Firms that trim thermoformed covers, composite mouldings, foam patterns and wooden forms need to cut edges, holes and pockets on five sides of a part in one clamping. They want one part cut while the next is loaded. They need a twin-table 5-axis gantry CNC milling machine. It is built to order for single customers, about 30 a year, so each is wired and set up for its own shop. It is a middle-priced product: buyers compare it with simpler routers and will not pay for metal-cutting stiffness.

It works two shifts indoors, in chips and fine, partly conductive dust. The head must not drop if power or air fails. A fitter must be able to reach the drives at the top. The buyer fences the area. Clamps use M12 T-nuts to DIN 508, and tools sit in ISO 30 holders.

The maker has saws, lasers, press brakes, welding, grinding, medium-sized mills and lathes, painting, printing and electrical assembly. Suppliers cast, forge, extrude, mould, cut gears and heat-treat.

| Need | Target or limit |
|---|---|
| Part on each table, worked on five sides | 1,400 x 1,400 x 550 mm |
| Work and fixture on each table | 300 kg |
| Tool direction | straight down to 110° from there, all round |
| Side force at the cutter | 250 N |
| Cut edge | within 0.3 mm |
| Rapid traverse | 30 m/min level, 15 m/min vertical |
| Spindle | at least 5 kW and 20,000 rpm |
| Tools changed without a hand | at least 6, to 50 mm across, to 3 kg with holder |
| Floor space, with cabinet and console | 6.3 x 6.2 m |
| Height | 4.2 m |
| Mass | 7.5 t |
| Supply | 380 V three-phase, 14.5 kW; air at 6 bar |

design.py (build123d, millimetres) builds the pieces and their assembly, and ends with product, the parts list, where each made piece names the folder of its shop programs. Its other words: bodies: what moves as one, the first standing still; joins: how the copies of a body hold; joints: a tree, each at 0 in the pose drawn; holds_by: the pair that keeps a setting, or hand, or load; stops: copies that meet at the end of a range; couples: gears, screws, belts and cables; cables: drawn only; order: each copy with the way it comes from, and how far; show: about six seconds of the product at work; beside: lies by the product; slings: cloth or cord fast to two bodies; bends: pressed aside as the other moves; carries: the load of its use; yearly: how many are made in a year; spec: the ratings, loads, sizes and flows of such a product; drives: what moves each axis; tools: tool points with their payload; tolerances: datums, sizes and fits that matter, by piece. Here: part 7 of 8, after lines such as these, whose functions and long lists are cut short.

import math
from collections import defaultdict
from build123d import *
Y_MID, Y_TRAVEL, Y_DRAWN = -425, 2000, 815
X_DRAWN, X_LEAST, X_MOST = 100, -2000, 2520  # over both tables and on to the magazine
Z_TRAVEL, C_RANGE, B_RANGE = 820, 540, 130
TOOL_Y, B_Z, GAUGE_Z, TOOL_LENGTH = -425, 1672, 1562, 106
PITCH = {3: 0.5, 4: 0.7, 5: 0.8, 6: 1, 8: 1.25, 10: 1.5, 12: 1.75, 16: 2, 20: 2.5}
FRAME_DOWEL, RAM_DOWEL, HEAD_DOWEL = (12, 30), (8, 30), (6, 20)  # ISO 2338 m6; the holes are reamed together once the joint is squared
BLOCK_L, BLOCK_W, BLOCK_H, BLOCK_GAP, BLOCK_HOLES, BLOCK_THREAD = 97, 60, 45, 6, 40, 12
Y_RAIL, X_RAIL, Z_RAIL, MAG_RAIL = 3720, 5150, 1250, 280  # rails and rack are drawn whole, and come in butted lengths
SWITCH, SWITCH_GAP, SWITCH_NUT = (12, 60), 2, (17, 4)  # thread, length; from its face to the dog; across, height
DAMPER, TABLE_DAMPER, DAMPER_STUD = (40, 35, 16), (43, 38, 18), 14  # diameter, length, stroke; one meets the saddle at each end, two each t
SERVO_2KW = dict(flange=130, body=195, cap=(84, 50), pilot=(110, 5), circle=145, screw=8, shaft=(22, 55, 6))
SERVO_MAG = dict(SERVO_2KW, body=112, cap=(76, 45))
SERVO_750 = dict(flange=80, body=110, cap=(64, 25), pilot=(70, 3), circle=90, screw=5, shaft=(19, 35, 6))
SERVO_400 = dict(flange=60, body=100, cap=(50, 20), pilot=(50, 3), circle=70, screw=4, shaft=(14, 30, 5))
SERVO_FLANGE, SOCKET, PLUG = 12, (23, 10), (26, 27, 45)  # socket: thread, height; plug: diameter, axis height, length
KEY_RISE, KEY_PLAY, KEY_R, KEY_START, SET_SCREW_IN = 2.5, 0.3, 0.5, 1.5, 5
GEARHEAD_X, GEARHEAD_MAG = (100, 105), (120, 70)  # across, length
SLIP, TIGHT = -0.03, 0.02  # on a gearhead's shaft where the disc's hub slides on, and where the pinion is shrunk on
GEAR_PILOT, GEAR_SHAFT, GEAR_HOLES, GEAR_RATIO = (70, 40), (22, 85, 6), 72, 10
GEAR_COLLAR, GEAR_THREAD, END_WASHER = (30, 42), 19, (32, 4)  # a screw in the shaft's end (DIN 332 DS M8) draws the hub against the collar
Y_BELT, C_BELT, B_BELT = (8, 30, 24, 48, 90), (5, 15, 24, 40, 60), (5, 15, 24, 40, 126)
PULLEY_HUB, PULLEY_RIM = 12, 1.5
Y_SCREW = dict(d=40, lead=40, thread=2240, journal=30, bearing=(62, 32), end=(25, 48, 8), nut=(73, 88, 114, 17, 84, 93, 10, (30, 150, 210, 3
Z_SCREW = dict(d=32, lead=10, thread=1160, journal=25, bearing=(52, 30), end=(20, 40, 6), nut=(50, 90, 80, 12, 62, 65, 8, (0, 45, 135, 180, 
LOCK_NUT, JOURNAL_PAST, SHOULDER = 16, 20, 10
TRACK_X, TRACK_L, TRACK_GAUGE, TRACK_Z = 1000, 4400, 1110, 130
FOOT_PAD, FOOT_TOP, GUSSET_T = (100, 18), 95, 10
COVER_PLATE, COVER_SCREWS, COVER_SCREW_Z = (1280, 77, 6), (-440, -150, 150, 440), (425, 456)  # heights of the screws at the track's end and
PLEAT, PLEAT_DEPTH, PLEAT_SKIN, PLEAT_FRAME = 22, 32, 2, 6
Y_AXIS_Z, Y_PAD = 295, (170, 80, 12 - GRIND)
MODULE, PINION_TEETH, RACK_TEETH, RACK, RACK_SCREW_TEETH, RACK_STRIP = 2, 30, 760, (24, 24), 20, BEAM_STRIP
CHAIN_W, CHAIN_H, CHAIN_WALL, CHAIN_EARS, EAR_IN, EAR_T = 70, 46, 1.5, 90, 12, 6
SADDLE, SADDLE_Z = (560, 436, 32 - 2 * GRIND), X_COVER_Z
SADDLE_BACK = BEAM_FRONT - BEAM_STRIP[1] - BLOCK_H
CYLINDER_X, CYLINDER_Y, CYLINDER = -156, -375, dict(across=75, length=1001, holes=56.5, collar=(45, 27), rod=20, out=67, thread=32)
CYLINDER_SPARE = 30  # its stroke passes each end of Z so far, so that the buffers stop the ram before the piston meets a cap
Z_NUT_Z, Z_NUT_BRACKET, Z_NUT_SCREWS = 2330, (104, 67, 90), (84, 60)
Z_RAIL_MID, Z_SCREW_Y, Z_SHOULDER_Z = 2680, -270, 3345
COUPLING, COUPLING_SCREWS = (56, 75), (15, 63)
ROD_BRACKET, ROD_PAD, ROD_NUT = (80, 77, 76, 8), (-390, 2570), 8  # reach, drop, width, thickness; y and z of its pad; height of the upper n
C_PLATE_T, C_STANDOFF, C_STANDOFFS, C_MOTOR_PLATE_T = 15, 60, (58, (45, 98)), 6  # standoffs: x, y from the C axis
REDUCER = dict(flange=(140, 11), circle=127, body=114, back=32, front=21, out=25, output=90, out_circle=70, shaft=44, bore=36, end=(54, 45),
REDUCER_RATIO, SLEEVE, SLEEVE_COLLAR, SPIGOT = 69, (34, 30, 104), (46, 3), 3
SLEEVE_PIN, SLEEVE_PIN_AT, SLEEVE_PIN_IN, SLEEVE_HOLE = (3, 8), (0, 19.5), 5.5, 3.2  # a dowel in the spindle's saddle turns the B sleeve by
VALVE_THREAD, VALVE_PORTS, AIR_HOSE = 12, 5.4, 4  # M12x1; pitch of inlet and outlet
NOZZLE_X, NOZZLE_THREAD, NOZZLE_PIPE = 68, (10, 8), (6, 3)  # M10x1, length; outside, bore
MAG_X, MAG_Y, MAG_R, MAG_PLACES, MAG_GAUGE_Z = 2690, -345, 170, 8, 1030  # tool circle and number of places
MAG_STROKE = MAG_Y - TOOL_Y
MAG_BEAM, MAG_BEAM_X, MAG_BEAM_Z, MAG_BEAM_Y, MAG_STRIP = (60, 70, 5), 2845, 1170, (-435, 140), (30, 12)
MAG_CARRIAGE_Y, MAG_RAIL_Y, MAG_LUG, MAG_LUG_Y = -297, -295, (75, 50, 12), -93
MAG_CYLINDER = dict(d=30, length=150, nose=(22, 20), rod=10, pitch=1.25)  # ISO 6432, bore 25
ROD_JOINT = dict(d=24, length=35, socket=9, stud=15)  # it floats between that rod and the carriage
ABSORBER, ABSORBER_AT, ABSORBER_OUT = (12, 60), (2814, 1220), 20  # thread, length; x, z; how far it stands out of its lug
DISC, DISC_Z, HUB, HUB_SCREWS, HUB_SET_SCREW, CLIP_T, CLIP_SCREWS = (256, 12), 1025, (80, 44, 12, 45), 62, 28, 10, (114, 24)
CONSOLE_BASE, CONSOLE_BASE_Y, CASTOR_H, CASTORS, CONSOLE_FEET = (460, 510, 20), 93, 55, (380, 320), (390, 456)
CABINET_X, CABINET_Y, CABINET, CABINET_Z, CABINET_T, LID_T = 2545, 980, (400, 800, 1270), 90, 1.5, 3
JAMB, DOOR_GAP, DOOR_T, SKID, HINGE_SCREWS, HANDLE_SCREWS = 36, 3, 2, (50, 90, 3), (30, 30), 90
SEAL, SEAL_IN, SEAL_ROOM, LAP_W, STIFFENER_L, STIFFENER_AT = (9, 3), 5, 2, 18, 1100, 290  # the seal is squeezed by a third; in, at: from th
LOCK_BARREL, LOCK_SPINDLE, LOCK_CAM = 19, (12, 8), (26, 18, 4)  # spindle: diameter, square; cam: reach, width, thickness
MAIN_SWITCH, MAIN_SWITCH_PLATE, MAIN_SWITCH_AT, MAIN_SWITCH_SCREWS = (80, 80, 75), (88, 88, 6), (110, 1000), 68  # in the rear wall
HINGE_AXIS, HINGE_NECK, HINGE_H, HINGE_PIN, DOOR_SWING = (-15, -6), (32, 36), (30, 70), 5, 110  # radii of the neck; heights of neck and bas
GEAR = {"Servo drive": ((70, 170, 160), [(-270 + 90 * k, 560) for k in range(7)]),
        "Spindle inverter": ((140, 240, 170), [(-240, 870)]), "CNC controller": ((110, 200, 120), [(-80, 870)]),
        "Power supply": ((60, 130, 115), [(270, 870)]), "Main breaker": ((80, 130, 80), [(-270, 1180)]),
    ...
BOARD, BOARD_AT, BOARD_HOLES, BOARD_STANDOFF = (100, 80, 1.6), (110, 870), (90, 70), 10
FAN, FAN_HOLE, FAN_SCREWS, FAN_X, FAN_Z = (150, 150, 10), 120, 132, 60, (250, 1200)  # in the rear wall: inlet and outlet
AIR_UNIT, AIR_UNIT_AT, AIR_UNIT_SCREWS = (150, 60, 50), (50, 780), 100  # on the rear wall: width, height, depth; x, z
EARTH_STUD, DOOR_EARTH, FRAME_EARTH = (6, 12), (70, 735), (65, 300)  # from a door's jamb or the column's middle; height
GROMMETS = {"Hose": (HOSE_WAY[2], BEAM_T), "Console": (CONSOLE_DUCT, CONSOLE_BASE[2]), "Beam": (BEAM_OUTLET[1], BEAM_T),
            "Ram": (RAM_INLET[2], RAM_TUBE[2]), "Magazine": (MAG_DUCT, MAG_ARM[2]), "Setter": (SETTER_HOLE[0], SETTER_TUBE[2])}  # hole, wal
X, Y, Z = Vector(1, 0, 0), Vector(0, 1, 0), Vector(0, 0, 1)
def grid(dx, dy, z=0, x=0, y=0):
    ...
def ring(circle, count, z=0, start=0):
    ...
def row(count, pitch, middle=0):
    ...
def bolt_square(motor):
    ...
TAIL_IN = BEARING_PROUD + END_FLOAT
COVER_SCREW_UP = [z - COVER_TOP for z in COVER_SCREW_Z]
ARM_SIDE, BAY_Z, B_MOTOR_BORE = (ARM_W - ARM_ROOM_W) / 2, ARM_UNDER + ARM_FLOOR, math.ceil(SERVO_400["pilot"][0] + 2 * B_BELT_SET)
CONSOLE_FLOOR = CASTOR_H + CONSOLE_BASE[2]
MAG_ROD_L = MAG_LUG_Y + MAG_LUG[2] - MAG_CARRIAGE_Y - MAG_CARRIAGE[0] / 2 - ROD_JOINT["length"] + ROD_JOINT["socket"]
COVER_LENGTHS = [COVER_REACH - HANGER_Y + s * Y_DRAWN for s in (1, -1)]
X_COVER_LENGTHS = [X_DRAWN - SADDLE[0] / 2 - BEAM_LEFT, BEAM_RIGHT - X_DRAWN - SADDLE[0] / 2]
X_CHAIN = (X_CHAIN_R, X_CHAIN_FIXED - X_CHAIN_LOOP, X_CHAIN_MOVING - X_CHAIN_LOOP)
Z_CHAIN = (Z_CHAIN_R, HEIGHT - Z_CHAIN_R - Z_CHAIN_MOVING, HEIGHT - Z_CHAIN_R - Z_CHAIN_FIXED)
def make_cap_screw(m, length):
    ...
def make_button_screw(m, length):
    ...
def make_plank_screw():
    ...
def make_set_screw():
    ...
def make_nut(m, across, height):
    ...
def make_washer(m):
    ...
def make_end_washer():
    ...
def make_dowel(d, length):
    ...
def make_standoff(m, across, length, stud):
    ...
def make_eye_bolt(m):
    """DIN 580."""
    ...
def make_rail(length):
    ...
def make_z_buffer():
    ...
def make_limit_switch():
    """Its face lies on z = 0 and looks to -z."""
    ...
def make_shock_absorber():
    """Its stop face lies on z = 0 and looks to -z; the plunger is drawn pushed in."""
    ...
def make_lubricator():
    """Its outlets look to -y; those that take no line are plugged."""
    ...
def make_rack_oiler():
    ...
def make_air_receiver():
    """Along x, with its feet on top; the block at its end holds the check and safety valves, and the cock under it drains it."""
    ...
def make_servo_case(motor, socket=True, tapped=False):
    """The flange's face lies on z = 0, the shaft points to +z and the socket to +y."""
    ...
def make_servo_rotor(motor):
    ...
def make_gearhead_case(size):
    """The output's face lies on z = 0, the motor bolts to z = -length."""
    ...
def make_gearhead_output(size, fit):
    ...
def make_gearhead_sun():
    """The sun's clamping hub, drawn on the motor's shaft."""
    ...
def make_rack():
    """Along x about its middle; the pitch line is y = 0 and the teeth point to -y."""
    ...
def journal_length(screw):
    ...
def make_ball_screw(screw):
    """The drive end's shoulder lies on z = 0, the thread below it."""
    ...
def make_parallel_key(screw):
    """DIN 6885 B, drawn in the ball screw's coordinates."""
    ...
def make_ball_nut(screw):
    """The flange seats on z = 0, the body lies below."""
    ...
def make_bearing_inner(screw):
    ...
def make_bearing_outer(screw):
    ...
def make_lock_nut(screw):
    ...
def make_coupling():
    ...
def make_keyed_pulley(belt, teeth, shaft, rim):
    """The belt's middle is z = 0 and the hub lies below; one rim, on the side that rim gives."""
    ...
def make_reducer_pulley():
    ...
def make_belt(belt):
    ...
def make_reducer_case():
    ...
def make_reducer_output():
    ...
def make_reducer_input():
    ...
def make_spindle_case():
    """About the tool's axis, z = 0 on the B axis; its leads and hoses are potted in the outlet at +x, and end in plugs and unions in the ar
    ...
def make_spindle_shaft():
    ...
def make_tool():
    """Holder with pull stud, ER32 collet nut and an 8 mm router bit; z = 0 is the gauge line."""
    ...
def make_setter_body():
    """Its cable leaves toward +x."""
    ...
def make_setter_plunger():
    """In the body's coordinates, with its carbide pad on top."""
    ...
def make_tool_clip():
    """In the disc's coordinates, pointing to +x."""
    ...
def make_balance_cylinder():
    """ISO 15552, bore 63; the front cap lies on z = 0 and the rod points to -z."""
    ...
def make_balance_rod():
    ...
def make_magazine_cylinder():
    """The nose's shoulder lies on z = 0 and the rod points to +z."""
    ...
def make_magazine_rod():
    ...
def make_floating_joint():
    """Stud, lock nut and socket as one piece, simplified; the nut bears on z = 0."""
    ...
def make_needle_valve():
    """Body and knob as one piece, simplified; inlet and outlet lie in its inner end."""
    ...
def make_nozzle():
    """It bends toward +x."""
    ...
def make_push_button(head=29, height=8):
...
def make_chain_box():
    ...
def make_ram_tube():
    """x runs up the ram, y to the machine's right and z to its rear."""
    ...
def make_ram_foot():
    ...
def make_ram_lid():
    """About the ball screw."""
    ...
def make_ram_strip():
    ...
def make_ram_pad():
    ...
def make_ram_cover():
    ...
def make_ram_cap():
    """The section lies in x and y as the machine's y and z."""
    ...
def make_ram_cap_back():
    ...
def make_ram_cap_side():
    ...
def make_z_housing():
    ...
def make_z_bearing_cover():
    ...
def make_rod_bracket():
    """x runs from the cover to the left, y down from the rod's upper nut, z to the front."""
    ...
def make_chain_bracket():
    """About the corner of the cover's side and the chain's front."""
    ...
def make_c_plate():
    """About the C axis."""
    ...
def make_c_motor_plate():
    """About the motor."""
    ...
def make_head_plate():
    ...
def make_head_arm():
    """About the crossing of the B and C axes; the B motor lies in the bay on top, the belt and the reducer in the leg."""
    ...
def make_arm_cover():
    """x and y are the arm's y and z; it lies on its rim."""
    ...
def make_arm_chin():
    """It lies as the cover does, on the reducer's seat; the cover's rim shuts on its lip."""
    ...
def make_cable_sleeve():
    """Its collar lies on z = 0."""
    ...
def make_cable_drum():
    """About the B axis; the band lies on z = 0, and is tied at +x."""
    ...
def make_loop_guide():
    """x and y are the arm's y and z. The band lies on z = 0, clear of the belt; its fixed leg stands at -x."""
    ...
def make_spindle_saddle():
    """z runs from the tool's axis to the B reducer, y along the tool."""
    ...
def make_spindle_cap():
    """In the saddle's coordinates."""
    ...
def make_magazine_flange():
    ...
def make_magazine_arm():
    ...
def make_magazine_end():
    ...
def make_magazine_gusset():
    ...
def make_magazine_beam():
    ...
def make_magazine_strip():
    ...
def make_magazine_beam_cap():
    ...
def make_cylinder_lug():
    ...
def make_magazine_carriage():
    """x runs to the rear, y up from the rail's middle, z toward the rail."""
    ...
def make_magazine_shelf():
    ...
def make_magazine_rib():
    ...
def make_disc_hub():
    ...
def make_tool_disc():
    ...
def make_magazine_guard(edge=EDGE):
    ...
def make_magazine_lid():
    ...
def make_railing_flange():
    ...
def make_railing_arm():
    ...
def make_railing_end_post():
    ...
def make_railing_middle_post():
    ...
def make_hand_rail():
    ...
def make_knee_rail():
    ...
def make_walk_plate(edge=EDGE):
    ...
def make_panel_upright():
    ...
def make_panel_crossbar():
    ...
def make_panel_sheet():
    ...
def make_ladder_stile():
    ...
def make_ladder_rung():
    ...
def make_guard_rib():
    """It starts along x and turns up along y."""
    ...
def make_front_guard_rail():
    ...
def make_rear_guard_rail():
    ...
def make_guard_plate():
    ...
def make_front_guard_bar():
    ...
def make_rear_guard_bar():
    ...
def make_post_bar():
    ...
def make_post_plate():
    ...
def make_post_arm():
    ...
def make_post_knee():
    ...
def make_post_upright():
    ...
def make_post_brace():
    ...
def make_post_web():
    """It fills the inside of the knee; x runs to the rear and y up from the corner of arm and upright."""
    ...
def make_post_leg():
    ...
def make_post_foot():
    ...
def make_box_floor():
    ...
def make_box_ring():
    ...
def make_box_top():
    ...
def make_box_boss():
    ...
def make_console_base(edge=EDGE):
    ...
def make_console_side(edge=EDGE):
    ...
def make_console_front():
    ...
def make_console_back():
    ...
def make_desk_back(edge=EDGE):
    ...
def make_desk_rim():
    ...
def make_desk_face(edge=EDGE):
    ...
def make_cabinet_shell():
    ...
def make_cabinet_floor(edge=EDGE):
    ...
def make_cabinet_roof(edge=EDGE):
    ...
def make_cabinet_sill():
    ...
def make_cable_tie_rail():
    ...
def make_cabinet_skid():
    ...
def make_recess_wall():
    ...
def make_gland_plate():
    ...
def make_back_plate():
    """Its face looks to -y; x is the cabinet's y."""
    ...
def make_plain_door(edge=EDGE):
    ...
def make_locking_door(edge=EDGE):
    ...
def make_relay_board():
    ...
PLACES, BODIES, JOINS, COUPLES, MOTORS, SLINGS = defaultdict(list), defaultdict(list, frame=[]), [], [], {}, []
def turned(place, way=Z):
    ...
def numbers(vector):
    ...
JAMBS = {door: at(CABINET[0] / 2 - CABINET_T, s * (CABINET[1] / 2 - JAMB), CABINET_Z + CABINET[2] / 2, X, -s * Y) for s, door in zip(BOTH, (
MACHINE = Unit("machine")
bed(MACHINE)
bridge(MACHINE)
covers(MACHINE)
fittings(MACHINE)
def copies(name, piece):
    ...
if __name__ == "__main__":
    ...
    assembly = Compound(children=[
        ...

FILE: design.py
        *copies("Beam face", make_beam_face()),  # Beam face
        *copies("Beam end", make_beam_end()),  # Beam end
        *copies("Beam pad", make_beam_pad()),  # Beam pad
        *copies("Beam strip", make_beam_strip()),  # Beam strip
        *copies("Rack strip", make_rack_strip()),  # Rack strip
        *copies("Railing pad", make_railing_pad()),  # Railing pad
        *copies("Beam grommet", make_grommet(*GROMMETS["Beam"])),  # Beam grommet
        *copies("Eye bolt M16", make_eye_bolt(16)),  # Eye bolt M16
        *copies("X rail", make_rail(X_RAIL)),  # X rail
        *copies("Rack", make_rack()),  # Rack
        *copies("Ram foot", make_ram_foot()),  # Ram foot
        *copies("Ram tube", make_ram_tube()),  # Ram tube
        *copies("Ram lid", make_ram_lid()),  # Ram lid
        *copies("Ram pad", make_ram_pad()),  # Ram pad
        *copies("Ram strip", make_ram_strip()),  # Ram strip
        *copies("Z rail", make_rail(Z_RAIL)),  # Z rail
        *copies("Z ball screw", make_ball_screw(Z_SCREW)),  # Z ball screw
        *copies("Z ball nut", make_ball_nut(Z_SCREW)),  # Z ball nut
        *copies("Z nut bracket", make_z_nut_bracket()),  # Z nut bracket
        *copies("Z housing", make_z_housing()),  # Z housing
        *copies("Z bearing outer", make_bearing_outer(Z_SCREW)),  # Z bearing outer
        *copies("Z bearing inner", make_bearing_inner(Z_SCREW)),  # Z bearing inner
        *copies("Z bearing cover", make_z_bearing_cover()),  # Z bearing cover
        *copies("Z lock nut", make_lock_nut(Z_SCREW)),  # Z lock nut
        *copies("Z key", make_parallel_key(Z_SCREW)),  # Z key
        *copies("Coupling", make_coupling()),  # Coupling
        *copies("Z motor case", make_servo_case(SERVO_2KW)),  # Z motor case
        *copies("Z motor rotor", make_servo_rotor(SERVO_2KW)),  # Z motor rotor
        *copies("Ram cap", make_ram_cap()),  # Ram cap
        *copies("Ram cap side", make_ram_cap_side()),  # Ram cap side
        *copies("Ram cap back", make_ram_cap_back()),  # Ram cap back
        *copies("Ram grommet", make_grommet(*GROMMETS["Ram"])),  # Ram grommet
        *copies("Ram cover", make_ram_cover()),  # Ram cover
        *copies("Chain bracket", make_chain_bracket()),  # Chain bracket
        *copies("Saddle plate", make_saddle_plate()),  # Saddle plate
        *copies("X gearhead case", make_gearhead_case(GEARHEAD_X)),  # X gearhead case
        *copies("X gearhead output", make_gearhead_output(GEARHEAD_X, TIGHT)),  # X gearhead output
        *copies("X gearhead sun", make_gearhead_sun()),  # X gearhead sun
        *copies("Pinion", make_pinion()),  # Pinion
        *copies("Deck", make_deck()),  # Deck
        *copies("Deck riser", make_deck_riser()),  # Deck riser
        *copies("Tower", make_tower()),  # Tower
        *copies("Tower cap", make_tower_cap()),  # Tower cap
        *copies("Tower rib", make_tower_rib()),  # Tower rib
        *copies("Perch post", make_perch_post()),  # Perch post
        *copies("Perch", make_perch()),  # Perch
        *copies("Chain box", make_chain_box()),  # Chain box
        *copies("Balance cylinder", make_balance_cylinder()),  # Balance cylinder
        *copies("Balance rod", make_balance_rod()),  # Balance rod
        *copies("Rod bracket", make_rod_bracket()),  # Rod bracket
        *copies("Home pointer", make_home_pointer()),  # Home pointer
        *copies("C plate", make_c_plate()),  # C plate
        *copies("Reducer case", make_reducer_case()),  # Reducer case
        *copies("Reducer output", make_reducer_output()),  # Reducer output
        *copies("Reducer input", make_reducer_input()),  # Reducer input
        *copies("Cable sleeve", make_cable_sleeve()),  # Cable sleeve
        *copies("Head plate", make_head_plate()),  # Head plate
        *copies("Head arm", make_head_arm()),  # Head arm
        *copies("Cable drum", make_cable_drum()),  # Cable drum
        *copies("Loop guide", make_loop_guide()),  # Loop guide
        *copies("Arm chin", make_arm_chin()),  # Arm chin
        *copies("Needle valve", make_needle_valve()),  # Needle valve
        *copies("B motor case", make_servo_case(SERVO_400, socket=False, tapped=True)),  # B motor case
        *copies("B motor rotor", make_servo_rotor(SERVO_400)),  # B motor rotor
        *copies("B motor pulley", make_keyed_pulley(B_BELT, B_BELT[2], SERVO_400["shaft"], -1)),  # B motor pulley
        *copies("B belt", make_belt(B_BELT)),  # B belt
        *copies("Reducer pulley", make_reducer_pulley()),  # Reducer pulley
        *copies("Arm cover", make_arm_cover()),  # Arm cover
        *copies("Air nozzle", make_nozzle()),  # Air nozzle
        *copies("Spindle saddle", make_spindle_saddle()),  # Spindle saddle
        *copies("Spindle case", make_spindle_case()),  # Spindle case
        *copies("Spindle shaft", make_spindle_shaft()),  # Spindle shaft
        *copies("Spindle cap", make_spindle_cap()),  # Spindle cap
        *copies("Tool", make_tool()),  # Tool
        *copies("C belt", make_belt(C_BELT)),  # C belt
        *copies("Standoff M6x60", make_standoff(6, 13, C_STANDOFF, 10)),  # Standoff M6x60
        *copies("C motor plate", make_c_motor_plate()),  # C motor plate

        *copies("C motor case", make_servo_case(SERVO_750)),  # C motor case
        *copies("C motor rotor", make_servo_rotor(SERVO_750)),  # C motor rotor
        *copies("C motor pulley", make_keyed_pulley(C_BELT, C_BELT[2], SERVO_750["shaft"], -1)),  # C motor pulley
        *copies("Bellows end", make_bellows_end()),  # Bellows end
        *copies("Magazine flange", make_magazine_flange()),  # Magazine flange
        *copies("Magazine arm", make_magazine_arm()),  # Magazine arm
        *copies("Magazine end", make_magazine_end()),  # Magazine end
        *copies("Magazine gusset", make_magazine_gusset()),  # Magazine gusset
        *copies("Magazine beam", make_magazine_beam()),  # Magazine beam
        *copies("Magazine beam cap", make_magazine_beam_cap()),  # Magazine beam cap
        *copies("Cylinder lug", make_cylinder_lug()),  # Cylinder lug
        *copies("Magazine strip", make_magazine_strip()),  # Magazine strip
        *copies("Magazine grommet", make_grommet(*GROMMETS["Magazine"])),  # Magazine grommet
        *copies("Magazine rail", make_rail(MAG_RAIL)),  # Magazine rail
        *copies("Magazine carriage", make_magazine_carriage()),  # Magazine carriage
        *copies("Magazine shelf", make_magazine_shelf()),  # Magazine shelf
        *copies("Magazine rib", make_magazine_rib()),  # Magazine rib
        *copies("Magazine cylinder", make_magazine_cylinder()),  # Magazine cylinder
        *copies("Magazine rod", make_magazine_rod()),  # Magazine rod
        *copies("Floating joint", make_floating_joint()),  # Floating joint
        *copies("Magazine gearhead case", make_gearhead_case(GEARHEAD_MAG)),  # Magazine gearhead case
        *copies("Magazine gearhead output", make_gearhead_output(GEARHEAD_MAG, SLIP)),  # Magazine gearhead output
        *copies("Magazine gearhead sun", make_gearhead_sun()),  # Magazine gearhead sun
        *copies("Magazine motor case", make_servo_case(SERVO_MAG)),  # Magazine motor case
        *copies("Magazine motor rotor", make_servo_rotor(SERVO_MAG)),  # Magazine motor rotor
        *copies("Magazine lid", make_magazine_lid()),  # Magazine lid
        *copies("Magazine guard", make_magazine_guard()),  # Magazine guard
        *copies("Disc hub", make_disc_hub()),  # Disc hub
        *copies("Tool disc", make_tool_disc()),  # Tool disc
        *copies("Tool clip", make_tool_clip()),  # Tool clip
        *copies("Setter plate", make_setter_plate()),  # Setter plate
        *copies("Setter tube", make_setter_tube()),  # Setter tube
        *copies("Setter cap", make_setter_cap()),  # Setter cap
        *copies("Tool setter body", make_setter_body()),  # Tool setter body
        *copies("Tool setter plunger", make_setter_plunger()),  # Tool setter plunger
        *copies("Setter grommet", make_grommet(*GROMMETS["Setter"])),  # Setter grommet
        *copies("Walk plate", make_walk_plate()),  # Walk plate
        *copies("Railing arm", make_railing_arm()),  # Railing arm
        *copies("Railing flange", make_railing_flange()),  # Railing flange
        *copies("Railing end post", make_railing_end_post()),  # Railing end post
        *copies("Railing middle post", make_railing_middle_post()),  # Railing middle post
        *copies("Hand rail", make_hand_rail()),  # Hand rail
        *copies("Knee rail", make_knee_rail()),  # Knee rail
        *copies("Panel upright", make_panel_upright()),  # Panel upright
        *copies("Panel crossbar", make_panel_crossbar()),  # Panel crossbar
        *copies("Panel sheet", make_panel_sheet()),  # Panel sheet
        *copies("Ladder stile", make_ladder_stile()),  # Ladder stile
        *copies("Ladder rung", make_ladder_rung()),  # Ladder rung
        *copies("Front guard rail", make_front_guard_rail()),  # Front guard rail
        *copies("Guard plate", make_guard_plate()),  # Guard plate
        *copies("Guard rib", make_guard_rib()),  # Guard rib
        *copies("Front guard bar", make_front_guard_bar()),  # Front guard bar
        *copies("Rear guard rail", make_rear_guard_rail()),  # Rear guard rail
        *copies("Rear guard bar", make_rear_guard_bar()),  # Rear guard bar
        *copies("Post plate", make_post_plate()),  # Post plate
        *copies("Post arm", make_post_arm()),  # Post arm
        *copies("Post knee", make_post_knee()),  # Post knee
        *copies("Post upright", make_post_upright()),  # Post upright
        *copies("Post web", make_post_web()),  # Post web
        *copies("Post brace", make_post_brace()),  # Post brace
        *copies("Post leg", make_post_leg()),  # Post leg
        *copies("Post foot", make_post_foot()),  # Post foot
        *copies("Box floor", make_box_floor()),  # Box floor
        *copies("Box top", make_box_top()),  # Box top
        *copies("Box boss", make_box_boss()),  # Box boss
        *copies("Box ring", make_box_ring()),  # Box ring
        *copies("Black button", make_push_button()),  # Black button
        *copies("Ring nut", make_ring_nut()),  # Ring nut
        *copies("Post bar", make_post_bar()),  # Post bar
        *copies("Console base", make_console_base()),  # Console base
        *copies("Console side", make_console_side()),  # Console side
        *copies("Console front", make_console_front()),  # Console front
        *copies("Console back", make_console_back()),  # Console back
        *copies("Desk back", make_desk_back()),  # Desk back
        *copies("Desk rim", make_desk_rim()),  # Desk rim
        *copies("Desk face", make_desk_face()),  # Desk face
        *copies("Console grommet", make_grommet(*GROMMETS["Console"])),  # Console grommet
        *copies("Castor", make_castor()),  # Castor
        *copies("Keyboard", make_keyboard()),  # Keyboard
        *copies("Stop button", make_push_button(40, 22)),  # Stop button
        *copies("Blue button", make_push_button()),  # Blue button
        *copies("Green button", make_push_button()),  # Green button
        *copies("Screen", make_screen()),  # Screen
        *copies("Cabinet floor", make_cabinet_floor()),  # Cabinet floor
        *copies("Cabinet skid", make_cabinet_skid()),  # Cabinet skid
        *copies("Cabinet shell", make_cabinet_shell()),  # Cabinet shell
        *copies("Gland plate", make_gland_plate()),  # Gland plate
        *copies("Recess wall", make_recess_wall()),  # Recess wall
        *copies("Back plate", make_back_plate()),  # Back plate
        *copies("Cable tie rail", make_cable_tie_rail()),  # Cable tie rail
        *copies("Cabinet sill", make_cabinet_sill()),  # Cabinet sill
        *copies("Hinge base", make_hinge_base()),  # Hinge base
        *copies("Hinge neck", make_hinge_neck()),  # Hinge neck
        *copies("Cabinet roof", make_cabinet_roof()),  # Cabinet roof
        *copies("Eye bolt M12", make_eye_bolt(12)),  # Eye bolt M12
        *copies("Z buffer", make_z_buffer()),  # Z buffer
        *copies("Pocket sensor", make_limit_switch()),  # Pocket sensor
        *copies("Switch nut", make_nut(SWITCH[0], *SWITCH_NUT)),  # Switch nut
        *copies("Shock absorber", make_shock_absorber()),  # Shock absorber
        *copies("Lubricator", make_lubricator()),  # Lubricator
        *copies("Rack oiler", make_rack_oiler()),  # Rack oiler
        *copies("Air receiver", make_air_receiver()),  # Air receiver
        *copies("End washer", make_end_washer()),  # End washer
        *copies("Cable clamp", make_cable_clamp()),  # Cable clamp
        *copies("Cable tie", make_cable_tie()),  # Cable tie
        *copies("Spindle plug", make_spindle_plug()),  # Spindle plug
        *copies("Console foot", make_console_foot()),  # Console foot
        *copies("Console port", make_console_port()),  # Console port
        *copies("Main switch", make_main_switch()),  # Main switch
        *copies("Main switch handle", make_main_switch_handle()),  # Main switch handle
        *copies("Air service unit", make_air_service_unit()),  # Air service unit
        *copies("Door lever", make_door_lever()),  # Door lever
        *copies("Lock cam", make_lock_cam()),  # Lock cam
        *copies("Door seal", make_door_seal()),  # Door seal
        *copies("Door earth stud", make_button_screw(6, 12)),  # Door earth stud
        *copies("Cable entry", make_cable_entry()),  # Cable entry
        *copies("Hose grommet", make_grommet(*GROMMETS["Hose"])),  # Hose grommet
        *copies("Dowel 12x30", make_dowel(*FRAME_DOWEL)),  # Dowel 12x30
        *copies("Dowel 8x30", make_dowel(*RAM_DOWEL)),  # Dowel 8x30
        *copies("Dowel 6x20", make_dowel(*HEAD_DOWEL)),  # Dowel 6x20
        *copies("Dowel 3x8", make_dowel(*SLEEVE_PIN)),  # Dowel 3x8
        *copies("Screw M6x12", make_cap_screw(6, 12)),  # Screw M6x12
        *copies("Screw M8x35", make_cap_screw(8, 35)),  # Screw M8x35
        *copies("Button screw M6x12", make_button_screw(6, 12)),  # Button screw M6x12
        *copies("Filter fan", make_filter_fan()),  # Filter fan
        *copies("Outlet filter", make_outlet_filter()),  # Outlet filter
        *copies("Cable gland", make_cable_gland()),  # Cable gland
        *copies("Outlet", make_outlet()),  # Outlet
        *copies("Servo drive", make_switchgear(GEAR["Servo drive"][0])),  # Servo drive
        *copies("Spindle inverter", make_switchgear(GEAR["Spindle inverter"][0])),  # Spindle inverter
        *copies("CNC controller", make_switchgear(GEAR["CNC controller"][0])),  # CNC controller
        *copies("Power supply", make_switchgear(GEAR["Power supply"][0])),  # Power supply
        *copies("Main breaker", make_switchgear(GEAR["Main breaker"][0])),  # Main breaker
        *copies("Mains filter", make_switchgear(GEAR["Mains filter"][0])),  # Mains filter
        *copies("Contactor", make_switchgear(GEAR["Contactor"][0])),  # Contactor
        *copies("Safety relay", make_switchgear(GEAR["Safety relay"][0])),  # Safety relay
        *copies("Valve island", make_switchgear(GEAR["Valve island"][0])),  # Valve island
        *copies("Branch breakers", make_switchgear(GEAR["Branch breakers"][0])),  # Branch breakers
        *copies("Earth block", make_switchgear(GEAR["Earth block"][0])),  # Earth block
        *copies("Drive breakers", make_switchgear(GEAR["Drive breakers"][0])),  # Drive breakers
        *copies("Braking resistor", make_switchgear(GEAR["Braking resistor"][0])),  # Braking resistor
        *copies("Standoff M3x10", make_standoff(3, 5.5, BOARD_STANDOFF, 5)),  # Standoff M3x10
        *copies("Relay board", make_relay_board()),  # Relay board
        *copies("Plain door", make_plain_door()),  # Plain door
        *copies("Locking door", make_locking_door()),  # Locking door
        *copies("Door handle", make_door_handle()),  # Door handle
        *copies("Chiller", make_chiller()),  # Chiller
        *copies("Chiller grille", make_chiller_grille()),  # Chiller grille
        *copies("Thin nut M20", make_nut(20, 30, 10)),  # Thin nut M20
        *copies("Screw M8x25", make_cap_screw(8, 25)),  # Screw M8x25
        *copies("Screw M10x35", make_cap_screw(10, 35)),  # Screw M10x35
        *copies("Screw M6x20", make_cap_screw(6, 20)),  # Screw M6x20
        *copies("Screw M10x30", make_cap_screw(10, 30)),  # Screw M10x30
        *copies("Washer M8", make_washer(8)),  # Washer M8
        *copies("Screw M8x20", make_cap_screw(8, 20)),  # Screw M8x20
        *copies("Set screw", make_set_screw()),  # Set screw
        *copies("Screw M10x20", make_cap_screw(10, 20)),  # Screw M10x20
        *copies("Button screw M5x12", make_button_screw(5, 12)),  # Button screw M5x12
        *copies("Screw M10x25", make_cap_screw(10, 25)),  # Screw M10x25
        *copies("Plank screw", make_plank_screw()),  # Plank screw
        *copies("Screw M12x25", make_cap_screw(12, 25)),  # Screw M12x25
        *copies("Button screw M5x10", make_button_screw(5, 10)),  # Button screw M5x10
        *copies("Screw M16x40", make_cap_screw(16, 40)),  # Screw M16x40
        *copies("Nut M6", make_nut(6, 10, 5.2)),  # Nut M6
        *copies("Screw M16x30", make_cap_screw(16, 30)),  # Screw M16x30
        *copies("Screw M6x30", make_cap_screw(6, 30)),  # Screw M6x30
        *copies("Screw M5x16", make_cap_screw(5, 16)),  # Screw M5x16
        *copies("Screw M6x60", make_cap_screw(6, 60)),  # Screw M6x60
        *copies("Button screw M8x12", make_button_screw(8, 12)),  # Button screw M8x12
        *copies("Button screw M8x16", make_button_screw(8, 16)),  # Button screw M8x16
        *copies("Screw M8x40", make_cap_screw(8, 40)),  # Screw M8x40
        *copies("Screw M8x45", make_cap_screw(8, 45)),  # Screw M8x45
        *copies("Screw M8x30", make_cap_screw(8, 30)),  # Screw M8x30
        *copies("Thin nut M16x1.5", make_nut(16, 24, ROD_NUT)),  # Thin nut M16x1.5
        *copies("Button screw M8x20", make_button_screw(8, 20)),  # Button screw M8x20
        *copies("Button screw M4x8", make_button_screw(4, 8)),  # Button screw M4x8
        *copies("Nut M16x1.5", make_nut(16, 24, 14.8)),  # Nut M16x1.5
        *copies("Screw M5x25", make_cap_screw(5, 25)),  # Screw M5x25
        *copies("Washer M4", make_washer(4)),  # Washer M4
        *copies("Screw M4x16", make_cap_screw(4, 16)),  # Screw M4x16
        *copies("Screw M5x20", make_cap_screw(5, 20)),  # Screw M5x20
        *copies("Screw M4x25", make_cap_screw(4, 25)),  # Screw M4x25
        *copies("Screw M6x25", make_cap_screw(6, 25)),  # Screw M6x25
        *copies("Washer M6", make_washer(6)),  # Washer M6
        *copies("Screw M6x16", make_cap_screw(6, 16)),  # Screw M6x16
        *copies("Screw M5x12", make_cap_screw(5, 12)),  # Screw M5x12
        *copies("Screw M5x30", make_cap_screw(5, 30)),  # Screw M5x30
        *copies("Nut M5", make_nut(5, 8, 4.7)),  # Nut M5
        *copies("Button screw M5x16", make_button_screw(5, 16)),  # Button screw M5x16
        *copies("Button screw M8x30", make_button_screw(8, 30)),  # Button screw M8x30
        *copies("Screw M8x16", make_cap_screw(8, 16)),  # Screw M8x16
        *copies("Button screw M4x12", make_button_screw(4, 12)),  # Button screw M4x12
        *copies("Nut M12", make_nut(12, 18, 10.8)),  # Nut M12
        *copies("Button screw M4x10", make_button_screw(4, 10)),  # Button screw M4x10
        *copies("Screw M5x8", make_cap_screw(5, 8)),  # Screw M5x8
        *copies("Screw M3x6", make_cap_screw(3, 6)),  # Screw M3x6
        *copies("Screw M3x8", make_cap_screw(3, 8)),  # Screw M3x8
        *copies("Screw M3x20", make_cap_screw(3, 20)),  # Screw M3x20
        *copies("Drum screw", make_cap_screw(3, 10)),  # Drum screw
    ])


# ---------------------------------------------------------------- product
WHITE, ORANGE, YELLOW = "#e4e4e2 paint", "#e2641e paint", "#e6c02e paint"
MADE = {
    ("mild steel S235", WHITE): ["Sleeper", "Track tube", "Cross tube", "Bearing pad", "Drive pad", "Track end", "Cover bracket", "Cover plate", "Track strip",
        "Sleeper cap", "Track foot", "Track foot gusset", "Tie pad", "Base pad", "Guard pad", "Post pad", "Motor stand foot", "Motor stand", "Tie angle", "Tie rib",
        "Tie tube", "Tie cheek", "Table side", "Table end", "Table beam", "Table outer rib", "Table inner rib", "Table hanger", "Table strip", "Table riser",
        "Riser foot", "Outrigger floor", "Lower pedestal", "Wing wall", "Pedestal infill", "Outrigger top", "Outrigger flange", "Upper pedestal", "Pedestal top",
        "Chip flap", "Outrigger foot", "Outrigger foot gusset", "Column foot", "Left column", "Column cap", "Front gusset", "Top gusset", "Rear gusset", "Knee cheek",
        "Knee plate", "Ladder stay", "Setter pedestal", "Right column", "Magazine pad", "Beam shell", "Beam diaphragm", "Eye boss", "Beam face", "Beam end", "Beam pad",
        "Beam strip", "Rack strip", "Railing pad", "Saddle plate", "Deck", "Deck riser", "Tower", "Tower cap", "Tower rib", "Perch post", "Perch", "Chain box",
        "Home pointer", "Magazine flange", "Magazine arm", "Magazine end", "Magazine gusset", "Magazine beam", "Magazine beam cap", "Cylinder lug", "Magazine strip",
        "Magazine carriage", "Magazine shelf", "Magazine rib", "Setter plate", "Setter tube", "Setter cap", "Post bar", "Console base", "Desk face", "Cabinet skid",
        "Gland plate", "Back plate", "Cable tie rail", "Buffer block", "Track switch tab", "Lubricator pad", "Beam end pad", "Beam stop", "Beam dog", "Perch switch tab",
        "Gearhead plate", "Jack block", "Absorber lug", "Carriage finger", "Sensor arm", "Cabinet stile", "Cabinet mullion", "Lap strip", "Door stiffener"],
    ("mild steel S235", "blackened steel"): ["Block shoe", "Y nut bracket", "Y housing", "Y bearing cover", "Z nut bracket", "Z housing",
        "Z bearing cover", "C motor plate", "Disc hub", "Striker", "Nut spacer", "Y tail housing", "Z tail housing", "Z stop", "Saddle stop"],
    ("aluminium 6063-T6", "#b4b6b8 aluminium"): ["Edge plank", "Plank"],
    ("steel DC01", WHITE): ["Hatch", "Console side", "Console front", "Console back", "Desk back", "Desk rim", "Cabinet floor", "Cabinet shell", "Recess wall",
        "Cabinet sill", "Cabinet roof", "Plain door", "Locking door", "Console port side", "Desk apron"],
    ("mild steel S235", ORANGE): ["Ram foot", "Ram tube", "Ram lid", "Ram pad", "Ram strip", "Rod bracket", "Z housing pad", "Ram dog"],
    ("steel DC01", ORANGE): ["Ram cap", "Ram cap side", "Ram cap back", "Ram cover", "Chain bracket", "Magazine lid", "Magazine guard"],
    ("case-hardening steel 16MnCr5", "steel"): ["Pinion"],
    ("aluminium 6061-T6", "black paint"): ["C plate", "Spindle saddle", "Spindle cap"],
    ("acetal (POM)", "white plastic"): ["Cable sleeve"],
    ("aluminium 6061-T6", ORANGE): ["Head plate"],
    ("aluminium A356", ORANGE): ["Head arm"],
    ("PA12", ORANGE): ["Arm cover", "Arm chin"],
    ("PA12", "white plastic"): ["Cable drum", "Loop guide"],
    ("mild steel S235", "black paint"): ["Bellows end"],
    ("aluminium 6061-T6", "aluminium"): ["Tool disc"],
    ("mild steel S235", YELLOW): ["Walk plate", "Railing arm", "Railing flange", "Railing end post", "Railing middle post", "Hand rail", "Knee rail", "Panel upright",
        "Panel crossbar", "Ladder stile", "Ladder rung", "Front guard rail", "Guard plate", "Guard rib", "Front guard bar", "Rear guard rail", "Rear guard bar",
        "Post plate", "Post arm", "Post knee", "Post upright", "Post web", "Post brace", "Post leg", "Post foot", "Box floor", "Box top", "Box boss", "Box ring", "Receiver pad"],
    ("steel DC01", "grey paint"): ["Panel sheet"],
    ("FR4", "FR4"): ["Relay board"],
}


def threads(m, points, depth, into=Z, male=False, pitch=None):
    return [{"male": male, "d": m, "pitch": pitch or PITCH[m], "from": numbers(p), "to": numbers(Vector(*p) + into * depth)} for p in points]


def stud(m, start, end, pitch=None):
    return threads(m, [(0, 0, start)], end - start, Z, True, pitch)


def bore(m, start, end, pitch=None):
    return threads(m, [(0, 0, start)], end - start, Z, False, pitch)


def item(name, grams, finish="steel", *tapped, material="steel C45"):
    return {"bought": name, "grams": grams, "finish": finish, "material": material, **({"threads": sum(tapped, [])} if tapped else {})}


def servo_items(name, rating, motor, grams):
    socket = threads(SOCKET[0], [(0, motor["flange"] / 2, 30 - motor["body"])], SOCKET[1], Y, True, 1)
    flange = threads(motor["screw"], grid(bolt_square(motor), bolt_square(motor)), SERVO_FLANGE, -Z)
    name_ = f"AC servo motor {rating}, absolute encoder"
    return {f"{name} case": item(name_, grams * 0.7, "black paint", flange if motor is SERVO_400 else socket), f"{name} rotor": item(name_, grams * 0.3)}


def gearhead_items(name, size, finish):
    name_, square = f"planetary gearbox {size[0]}, {GEAR_RATIO}:1", bolt_square(SERVO_2KW)
    return {f"{name} gearhead case": item(name_, 3800, finish, threads(8, grid(GEAR_HOLES, GEAR_HOLES), 16, -Z), threads(8, grid(square, square, -size[1]), 16)),
            f"{name} gearhead output": item(name_, 25 * size[1] - 1250, "steel", bore(8, GEAR_SHAFT[1] - GEAR_THREAD, GEAR_SHAFT[1])), f"{name} gearhead sun": item(name_, 330)}


def screw_items(axis, screw, grams):
    name, journal, (outside, width) = f"ball screw {screw['d']} x {screw['lead']}, C7, ends machined", journal_length(screw), screw["bearing"]
    pair = f"angular contact bearing pair {screw['journal']} x {outside} x {width}, sealed"
    return {f"{axis} ball screw": item(name, grams, "steel", stud(screw["journal"], width - 2, journal, 1.5), stud(screw["journal"], -screw["thread"] - journal, 2 + TAIL_IN - screw["thread"] - width, 1.5)),
            f"{axis} ball nut": item(name, grams // 9), f"{axis} bearing outer": item(pair, outside * 4), f"{axis} bearing inner": item(pair, outside * 3),
            f"{axis} lock nut": item(f"precision lock nut M{screw['journal']}x1.5", 90, "blackened steel", bore(screw["journal"], 0, LOCK_NUT, 1.5)),
            f"{axis} key": item(f"parallel key DIN 6885 B, {screw['end'][2]} wide", 15)}


def pulley_item(belt, teeth, shaft, grams):
    screw = threads(6, [(shaft[0] / 2 + KEY_RISE, 0, SET_SCREW_IN - belt[1] / 2 - 1 - PULLEY_HUB)], 6.5, X)
    return item(f"timing pulley HTD {belt[0]}M, {teeth} teeth, bore {shaft[0]}", grams, "aluminium", screw, material="aluminium 6061-T6")


def belt_item(belt):
    return item(f"timing belt HTD {belt[0] * belt[4]}-{belt[0]}M-{belt[1]}", belt[0] * belt[4] * belt[1] // 200, "black rubber", material="rubber")


def cover_item(length, grams, *tapped):
    return item(f"pleated way cover of coated fabric, {length:g} long", grams, "black fabric", *tapped, material="fabric")


def track_cover_item(length):
    return cover_item(length, 3.5 * length, threads(5, [(length, y, COVER_SCREW_UP[0]) for y in COVER_SCREWS], PLEAT_FRAME, -X))


def chain_item(r, lower, upper):
    return {**item(f"closed energy chain {CHAIN_W} x {CHAIN_H}", round(1.2 * (lower + upper + 3 * r)), "black plastic", material="PA6"), "flexible": True}


def button_item(name, finish):
    return item(name + ", 22 mm, 24 V 2 A", 45, finish, stud(22, -20, 0, 1), material="PA6")


REDUCER_NAME = f"hollow cycloidal reducer {REDUCER_RATIO}:1, 200 N m, with crossed roller bearing and seals"
SPINDLE_NAME = "spindle motor 380 V 5.5 kW 24000 rpm, ISO 30 tool clamp, water-cooled, with thermistor"
BALANCE_NAME, FEED_NAME, CHILLER_NAME = f"air cylinder ISO 15552, 63 x {Z_TRAVEL + 2 * CYLINDER_SPARE}", "air cylinder ISO 6432, 25 x 80, with reed switches", "water chiller 230 V 1.4 kW with pump and fan"
SETTER_NAME = "tool length setter, sealed touch switch 24 V 20 mA, pad 20, overtravel 5"
HINGE_NAME = f"concealed weld-on hinge, {DOOR_SWING} degrees"
GEAR_RATINGS = {"Servo drive": ("servo drive 380 V 20 A peak, safe torque off", 1800), "Spindle inverter": ("inverter 380 V 7.5 kW 17 A, safe torque off, with heat sink and fan", 4200),
                "CNC controller": ("5-axis CNC controller 24 V 30 W", 1500), "Power supply": ("power supply 380 V to 24 V 10 A", 1000),
                "Main breaker": ("circuit breaker, 3 poles 40 A", 900), "Mains filter": ("EMC filter 3 phases 42 A", 1400),
                "Contactor": ("contactor 3 poles 40 A, coil 24 V", 550), "Safety relay": ("safety relay 24 V, two channels, instant and delayed contacts", 300), "Valve island": ("valve island 24 V with regulators, one valve 5/2 with two coils", 900),
                "Branch breakers": ("circuit breakers 6, 10 and 16 A with residual current trip", 450), "Earth block": ("earth terminal block 63 A, 8 ways", 150),
                "Drive breakers": ("circuit breakers on a 63 A busbar, 3 poles, one of 25 A and four of 10 A", 1700), "Braking resistor": ("braking resistor 75 ohm 300 W, in a finned case", 700)}
BOUGHT = {  # every screw in metal, nut and rod end is set with medium thread lock
    **{name: {"bought": f"{norm} {name.split()[-1]}", "finish": "zinc steel"} for name in PLACES
       for kind, norm in (("Screw M", "ISO4762"), ("Button screw M", "ISO7380"), ("Nut M", "ISO4032"), ("Thin nut M", "ISO4035"), ("Washer M", "ISO7089")) if name.startswith(kind)},
    "Plank screw": {"bought": "ISO10642 M6x16"}, "Set screw": {"bought": "ISO4026 M6x6", "finish": "blackened steel"},
    "Earth stud": item("weld stud M6 x 12", 3, "copper", stud(EARTH_STUD[0], 1, EARTH_STUD[1]), material="mild steel S235"),
    "Ring terminal": item("ring terminal M6, 6 mm2", 2, "copper", material="copper"),
    "Standoff M6x60": item("hexagon standoff M6 x 60, male and female", 70, "zinc steel", stud(6, -10, 0), bore(6, C_STANDOFF - 12, C_STANDOFF)),
    "Standoff M3x10": item("hexagon standoff M3 x 10, male and female", 2, "brass", stud(3, -5, 0), bore(3, BOARD_STANDOFF - 6, BOARD_STANDOFF), material="brass C360"),
    **{f"Eye bolt M{m}": item(f"eye bolt DIN 580 M{m}", grams, "zinc steel", stud(m, -1.7 * m, 0)) for m, grams in ((12, 130), (16, 260))},
    "Levelling foot": item("machine foot M20, 100 across, 20 kN", 1100, "light grey paint", stud(20, FOOT_PAD[1] + 12, FOOT_TOP)),
    **{f"{name} rail": item(f"profile rail size 30, {length} long, hardened and ground", round(4.47 * length), material="bearing steel 100Cr6")
       for name, length in (("Y", Y_RAIL), ("X", X_RAIL), ("Z", Z_RAIL), ("Magazine", MAG_RAIL))},
    "Guide block": item("ball guide block size 30 with wipers", 880, "steel", threads(8, grid(BLOCK_HOLES, BLOCK_HOLES, BLOCK_H), BLOCK_THREAD, -Z), material="bearing steel 100Cr6"),
    "Buffer": item("elastomer profile buffer 40 x 35, M8, 82 J in 16 mm", 40, "black rubber", stud(8, -DAMPER_STUD, 0), material="TPE"),
    "Table buffer": item("elastomer profile buffer 43 x 38, M8, 112 J in 18 mm", 50, "black rubber", stud(8, -DAMPER_STUD, 0), material="TPE"),
    "Z buffer": item("ball screw end buffer, polyurethane with steel bushes, 70 J in 10 mm", 150, "black rubber", material="TPU"),
    "Shock absorber": item("hydraulic shock absorber M12x1 with stop face, 5 J in 10 mm", 35, "blackened steel", stud(ABSORBER[0], 0, ABSORBER[1] - 6, 1)),
    "Switch nut": item("lock nut M12x1", 4, "chrome", bore(SWITCH[0], 0, SWITCH_NUT[1], 1), material="brass C360"),
    "Lubricator": item("self-contained cartridge lubricator 400 cm3, with metering distributor, 10 outlets", 1500, "black plastic", material="PA6-GF30"),
    "Rack oiler": item("felt rack oiler 30 x 24 on a holder M8", 45, "dark grey fabric", stud(8, -12, 0), material="felt"),
    "Air receiver": item("air receiver 20 l, 11 bar, with check valve, 8 bar safety valve and drain cock", 9000, WHITE, material="mild steel S235"),
    "End washer": item("shaft end washer 32 x 4 for M8", 23, "blackened steel"), "Cable clamp": item("cable clamp 29, rubber-lined", 8, "black plastic", material="PA6"),
    **{f"Dowel {d}x{length}": {"bought": f"ISO2338 {d}x{length}"} for d, length in (FRAME_DOWEL, RAM_DOWEL, HEAD_DOWEL, SLEEVE_PIN)},
    "Cable tie": item("cable tie 4.8 x 160, toothed outside", 1, "black plastic", material="PA6"),
    "Drum screw": item("thread-forming screw for plastics 3 x 10, blunt tip", 1, "zinc steel", stud(3, -10, 0, -1.1)),
    "Spindle plug": item("keyed plug and socket on a mounting foot, 4 poles 630 V 32 A, with shield clamps", 40, "green plastic", material="PA6 V0"),
    "Door earth stud": {"bought": "ISO7380 M6x12", "finish": "zinc steel"},
    **{name: item(f"inductive proximity switch M12, flush, range 4, 24 V 0.2 A, {contact}", 30, "chrome", stud(SWITCH[0], 0, SWITCH[1], 1), material="brass C360")
       for name, contact in (("Overtravel switch", "opener"), ("Pocket sensor", "closer"))},
    **servo_items("Axis motor", "2 kW, 9.55 N m, 2000 rpm", SERVO_2KW, 10000), **servo_items("Z motor", "2 kW, 9.55 N m, 2000 rpm, spring brake 12 N m 24 V", SERVO_2KW, 11500),
    **servo_items("Magazine motor", "1 kW, 4.8 N m, 2000 rpm", SERVO_MAG, 6000), **servo_items("C motor", "750 W, 2.4 N m, 3000 rpm", SERVO_750, 2800),
    **servo_items("B motor", "400 W, 1.3 N m, 3000 rpm, spring brake 1.3 N m 24 V", SERVO_400, 1700),
    "Motor plug": item("angled hybrid plug M23, keyed, 30 A", 150, "zinc steel", bore(SOCKET[0], 0, SOCKET[1], 1), material="zinc"),
    **gearhead_items("X", GEARHEAD_X, "black paint"), **gearhead_items("Magazine", GEARHEAD_MAG, ORANGE),
    "Rack": item(f"toothed rack module {MODULE}, {RACK[0]} x {RACK[1]}, hardened and ground", 19200, "blackened steel"),
    **screw_items("Y", Y_SCREW, 21000), **screw_items("Z", Z_SCREW, 7000),
    "Coupling": item("servo coupling 56 x 75, bores 20 and 22, 60 N m", 450, "aluminium",
                     *[threads(6, [(shaft[0] / 2 + KEY_RISE, 0, z)], 12, X) for shaft, z in zip((Z_SCREW["end"], SERVO_2KW["shaft"]), COUPLING_SCREWS)], material="aluminium 6061-T6"),
    "Axis motor pulley": pulley_item(Y_BELT, Y_BELT[2], SERVO_2KW["shaft"], 220), "Y screw pulley": pulley_item(Y_BELT, Y_BELT[3], Y_SCREW["end"], 950),
    "C motor pulley": pulley_item(C_BELT, C_BELT[2], SERVO_750["shaft"], 60), "B motor pulley": pulley_item(B_BELT, B_BELT[2], SERVO_400["shaft"], 60),
    "Reducer pulley": item(f"timing pulley HTD {C_BELT[0]}M, {C_BELT[3]} teeth, bore {REDUCER['bore']}", 90, "aluminium", material="aluminium 6061-T6"),
    "Y belt": belt_item(Y_BELT), "C belt": belt_item(C_BELT), "B belt": belt_item(B_BELT),
    "Reducer case": item(REDUCER_NAME, 2700, "blackened steel"),
    "Reducer output": item(REDUCER_NAME, 1000, "steel", threads(6, ring(REDUCER["out_circle"], 8, REDUCER["out"], 22.5), 14, -Z)),
    "Reducer input": item(REDUCER_NAME, 600, "steel", threads(4, ring(REDUCER["in_circle"], 6, -REDUCER["end"][1]), 9)),
    "Spindle case": item(SPINDLE_NAME, 6500, "black paint"), "Spindle shaft": item(SPINDLE_NAME, 3000, "blackened steel"),
    "Tool": item("tool holder ISO 30 ER32 with pull stud and 8 mm carbide router bit", 850, "blackened steel"),
    "Tool setter body": item(SETTER_NAME, 230, "steel", material="stainless steel 304"), "Tool setter plunger": item(SETTER_NAME, 45, "steel", material="stainless steel 420"),
    "Tool clip": item("tool clip for ISO 30 holders", 32, "white plastic", material="acetal (POM)"),
    "Air nozzle": item("blow-off nozzle, bent pipe 6 x 1.5 in a locking swivel M10x1, for hose 4", 30, "blackened steel", stud(NOZZLE_THREAD[0], -NOZZLE_THREAD[1], 0, 1)),
    "Needle valve": item("bulkhead needle valve M12x1, 10 bar, with locking knob, for hose 4", 40, "aluminium", stud(VALVE_THREAD, -ARM_SIDE, 0, 1), material="aluminium 6061-T6"),
    "Balance cylinder": item(BALANCE_NAME, 5200, "aluminium", threads(8, grid(CYLINDER["holes"], CYLINDER["holes"]), 16), material="aluminium 6063-T6"),
    "Balance rod": item(BALANCE_NAME, 2800, "chrome", stud(16, -CYLINDER["out"] - CYLINDER["thread"], -CYLINDER["out"], 1.5)),
    "Magazine cylinder": item(FEED_NAME, 220, "aluminium", stud(MAG_CYLINDER["nose"][0], 0, MAG_CYLINDER["nose"][1], 1.5), material="stainless steel 304"),
    "Magazine rod": item(FEED_NAME, 130, "chrome", stud(MAG_CYLINDER["rod"], MAG_ROD_L - 22, MAG_ROD_L, MAG_CYLINDER["pitch"])),
    "Floating joint": item("floating joint M10x1.25, for 0.5 of offset and 5 degrees, 2.5 kN", 70, "zinc steel", stud(MAG_CYLINDER["rod"], -ROD_JOINT["stud"], 0, MAG_CYLINDER["pitch"]),
                           bore(MAG_CYLINDER["rod"], ROD_JOINT["length"] - ROD_JOINT["socket"] - 1, ROD_JOINT["length"], MAG_CYLINDER["pitch"])),
    "Pleated way cover long": track_cover_item(COVER_LENGTHS[0]), "Pleated way cover short": track_cover_item(COVER_LENGTHS[1]),
    **{f"Pleated way cover {side}": cover_item(length, 1.6 * length) for side, length in zip(("left", "right"), X_COVER_LENGTHS)},

    "Energy chain carrier X": chain_item(*X_CHAIN), "Energy chain carrier Z": chain_item(*Z_CHAIN),
    "Stop button": button_item("emergency stop, latching mushroom with two openers", "red plastic"),
    **{f"{colour} button": button_item("push button", f"{colour.lower()} plastic") for colour in ("Blue", "Green", "Black")},
    "Ring nut": item("panel nut for 22 mm buttons", 3, "black plastic", bore(22, 0, 4, 1), material="PA6"),
    "Screen": item("CNC screen 10.4 inch, 24 V 15 W", 2200, "black plastic", material="ABS"), "Keyboard": item("CNC keyboard panel 24 V 3 W", 1200, "black plastic", material="ABS"),
    "Castor": item("twin wheel castor 50, M10, with brake", 180, "light grey plastic", stud(10, CASTOR_H, CONSOLE_FLOOR), material="PA6"),
    "Console foot": item("levelling foot M10, 40 across, with rubber sole", 90, "light grey paint", stud(10, 22, CONSOLE_FLOOR)),
    "Console port": item("panel socket for a handwheel, 22 mm, 24 V", 30, "light grey plastic", stud(22, -20, 0, 1), material="PA6"),
    "Main switch": item("switch disconnector 4 poles 63 A, with shrouded terminals", 450, "dark grey plastic", threads(4, grid(MAIN_SWITCH_SCREWS, MAIN_SWITCH_SCREWS), 12, -Z), material="PC-ABS V0"),
    "Main switch handle": item("rotary handle for three padlocks, IP65", 110, "red plastic", material="PC-ABS V0"),
    "Air service unit": item("air service unit 10 bar, for hose 10: lockable shut-off and dump valve, 5 um filter with water trap, pressure switch 24 V 0.1 A", 900, "aluminium",
                             threads(5, [(x, 0, 0) for x in row(2, AIR_UNIT_SCREWS)], 12), material="aluminium A380"),
    "Cable entry": item("split foam cable entry 140, IP54", 40, "black rubber", material="foam"),
    "Door seal": item("self-adhesive EPDM foam seal 9 x 3", 12, "black rubber", material="foam"),
    **{name: item(rating, grams, "dark grey plastic", material="PC-ABS V0") for name, (rating, grams) in GEAR_RATINGS.items()},
    "Filter fan": item("filter fan 24 V 12 W, 100 m3/h, IP54", 600, "light grey plastic", threads(4, grid(FAN_SCREWS, FAN_SCREWS), FAN[2]), material="PC-ABS V0"),
    "Outlet filter": item("outlet filter 150 x 150, IP54", 200, "light grey plastic", threads(4, grid(FAN_SCREWS, FAN_SCREWS), FAN[2]), material="PC-ABS V0"),
    **{f"{name} grommet": item(f"rubber grommet {hole}, for a wall of {wall}", hole // 5, "black rubber", material="rubber") for name, (hole, wall) in GROMMETS.items()},
    "Cable gland": item("cable gland M20x1.5", 35, "chrome", stud(20, -8, 0, 1.5), material="brass C360"),
    "Outlet": item("heavy-duty socket with cap, 16 A", 60, "black plastic", stud(20, -8, 0, 1.5), material="PA6"),
    "Hinge base": item(HINGE_NAME, 65, "zinc steel", material="mild steel S235"),
    "Hinge neck": item(HINGE_NAME, 120, "zinc steel", threads(4, [(HINGE_SCREWS[0], y, SEAL_ROOM) for y in row(2, HINGE_SCREWS[1])], -HINGE_AXIS[1], -Z), material="mild steel S235"),
    "Door handle": item("swing handle with lock", 120, "black plastic", threads(4, [(0, y, 0) for y in row(2, HANDLE_SCREWS)], 8), material="zinc"),
    "Door lever": item("swing handle with lock", 50, "black plastic", threads(6, [(0, 0, 0.2 - LOCK_DEPTH - LOCK_CAM[2])], 14), material="zinc"),
    "Lock cam": item("cam for an 8 mm square", 18, "zinc steel", material="mild steel S235"),
    "Chiller": item(CHILLER_NAME, 42000, WHITE, material="steel DC01"), "Chiller grille": item(CHILLER_NAME, 800, "light grey paint", material="steel DC01"),
}


def joint(name, kind, on, point, axis, moves=None, limits=None):
    return {"name": name, "type": kind, "on": on, "moves": moves or name, "at": numbers(point), "axis": numbers(axis), **({"range": list(limits)} if limits else {})}


def rotor_joint(axis, on):
    return joint(f"{axis} rotor", "hinge", on, MOTORS[axis]["at"].position, turned(MOTORS[axis]["at"]))


def table_joints(axis, s):
    on_screw = (s * TRACK_X, Y_MID, Y_AXIS_Z)
    return [joint(axis, "slide", "frame", on_screw, Y, f"{axis} table", row(2, Y_TRAVEL, s * Y_DRAWN)), joint(f"{axis} screw", "hinge", "frame", on_screw, Y), rotor_joint(axis, "frame")]


def door_joint(name, jamb):
    """The lock's cam holds the locking door behind the mullion, and that door holds the plain one by its lap strip."""
    pin = (Pos(CABINET_X, CABINET_Y, 0) * jamb * Pos(HINGE_AXIS[0], 0, HINGE_AXIS[1])).position
    first, holds = ({"locking door": 90}, ["Lap strip-1", "Locking door-1"]) if name == "Plain door" else ({}, ["Lock cam-1", "Cabinet mullion-1"])
    return {**joint(name.lower(), "hinge", "frame", pin, turned(jamb, -Y), limits=(0, DOOR_SWING)), "after": {"door lock": 90, **first}, "holds_by": holds}


def drive(axis, rated, speed, brake=False, overload=3):
    return {"joint": axis, "by": MOTORS[axis]["by"], "rated": rated, "peak": overload * rated, "speed": speed, "brake": brake}


WRIST = (X_DRAWN, TOOL_Y, B_Z)
product = {
    "name": "Twin-table 5-axis gantry CNC milling machine",
    "yearly": 30,
    "pieces": {**{name: {"folder": name.lower().replace(" ", "_"), "material": material, "finish": finish} for (material, finish), names in MADE.items() for name in names}, **BOUGHT},
    "bodies": dict(BODIES),
    "joins": JOINS,
    "joints": [
        *table_joints("Y1", -1), *table_joints("Y2", 1),
        joint("X", "slide", "frame", (X_DRAWN, SADDLE_BACK, SADDLE_Z), X, "saddle", (X_LEAST - X_DRAWN, X_MOST - X_DRAWN)),
        joint("X pinion", "hinge", "saddle", MOTORS["X"]["at"].position, Y), rotor_joint("X", "saddle"),
        joint("Z", "slide", "saddle", (X_DRAWN, Z_SCREW_Y, Z_NUT_Z), Z, "ram", (-Z_TRAVEL, 0)), joint("Z rotor", "hinge", "ram", MOTORS["Z"]["at"].position, Z),
        joint("C", "hinge", "ram", WRIST, Z, "head", (-C_RANGE, C_RANGE)), joint("C input", "hinge", "ram", WRIST, Z), joint("C rotor", "hinge", "ram", MOTORS["C"]["at"].position, Z),
        joint("B", "hinge", "head", WRIST, X, "wrist", (-B_RANGE, B_RANGE)), joint("B input", "hinge", "head", WRIST, X), rotor_joint("B", "head"),
        joint("spindle", "hinge", "wrist", WRIST, Z),
        joint("carriage", "slide", "frame", (MAG_BEAM_X, MAG_RAIL_Y, MAG_BEAM_Z), Y, limits=(-MAG_STROKE, 0)),
        joint("disc", "hinge", "carriage", (MAG_X, MAG_Y, DISC_Z), -Z), rotor_joint("disc", "carriage"),
        *[door_joint(name, jamb) for name, jamb in JAMBS.items()],
        {**joint("door lock", "hinge", "locking door", PLACES["Door lever"][0].position, X), "holds_by": ["Door handle-1", "Door lever-1"]}],
    "stops": [{"joint": "carriage", "at": y, "between": ["Carriage finger-1", f"Shock absorber-{k}"]} for k, y in ((1, -MAG_STROKE), (2, 0))],
    "bends": [["Rack oiler-1", "Rack-1"]],
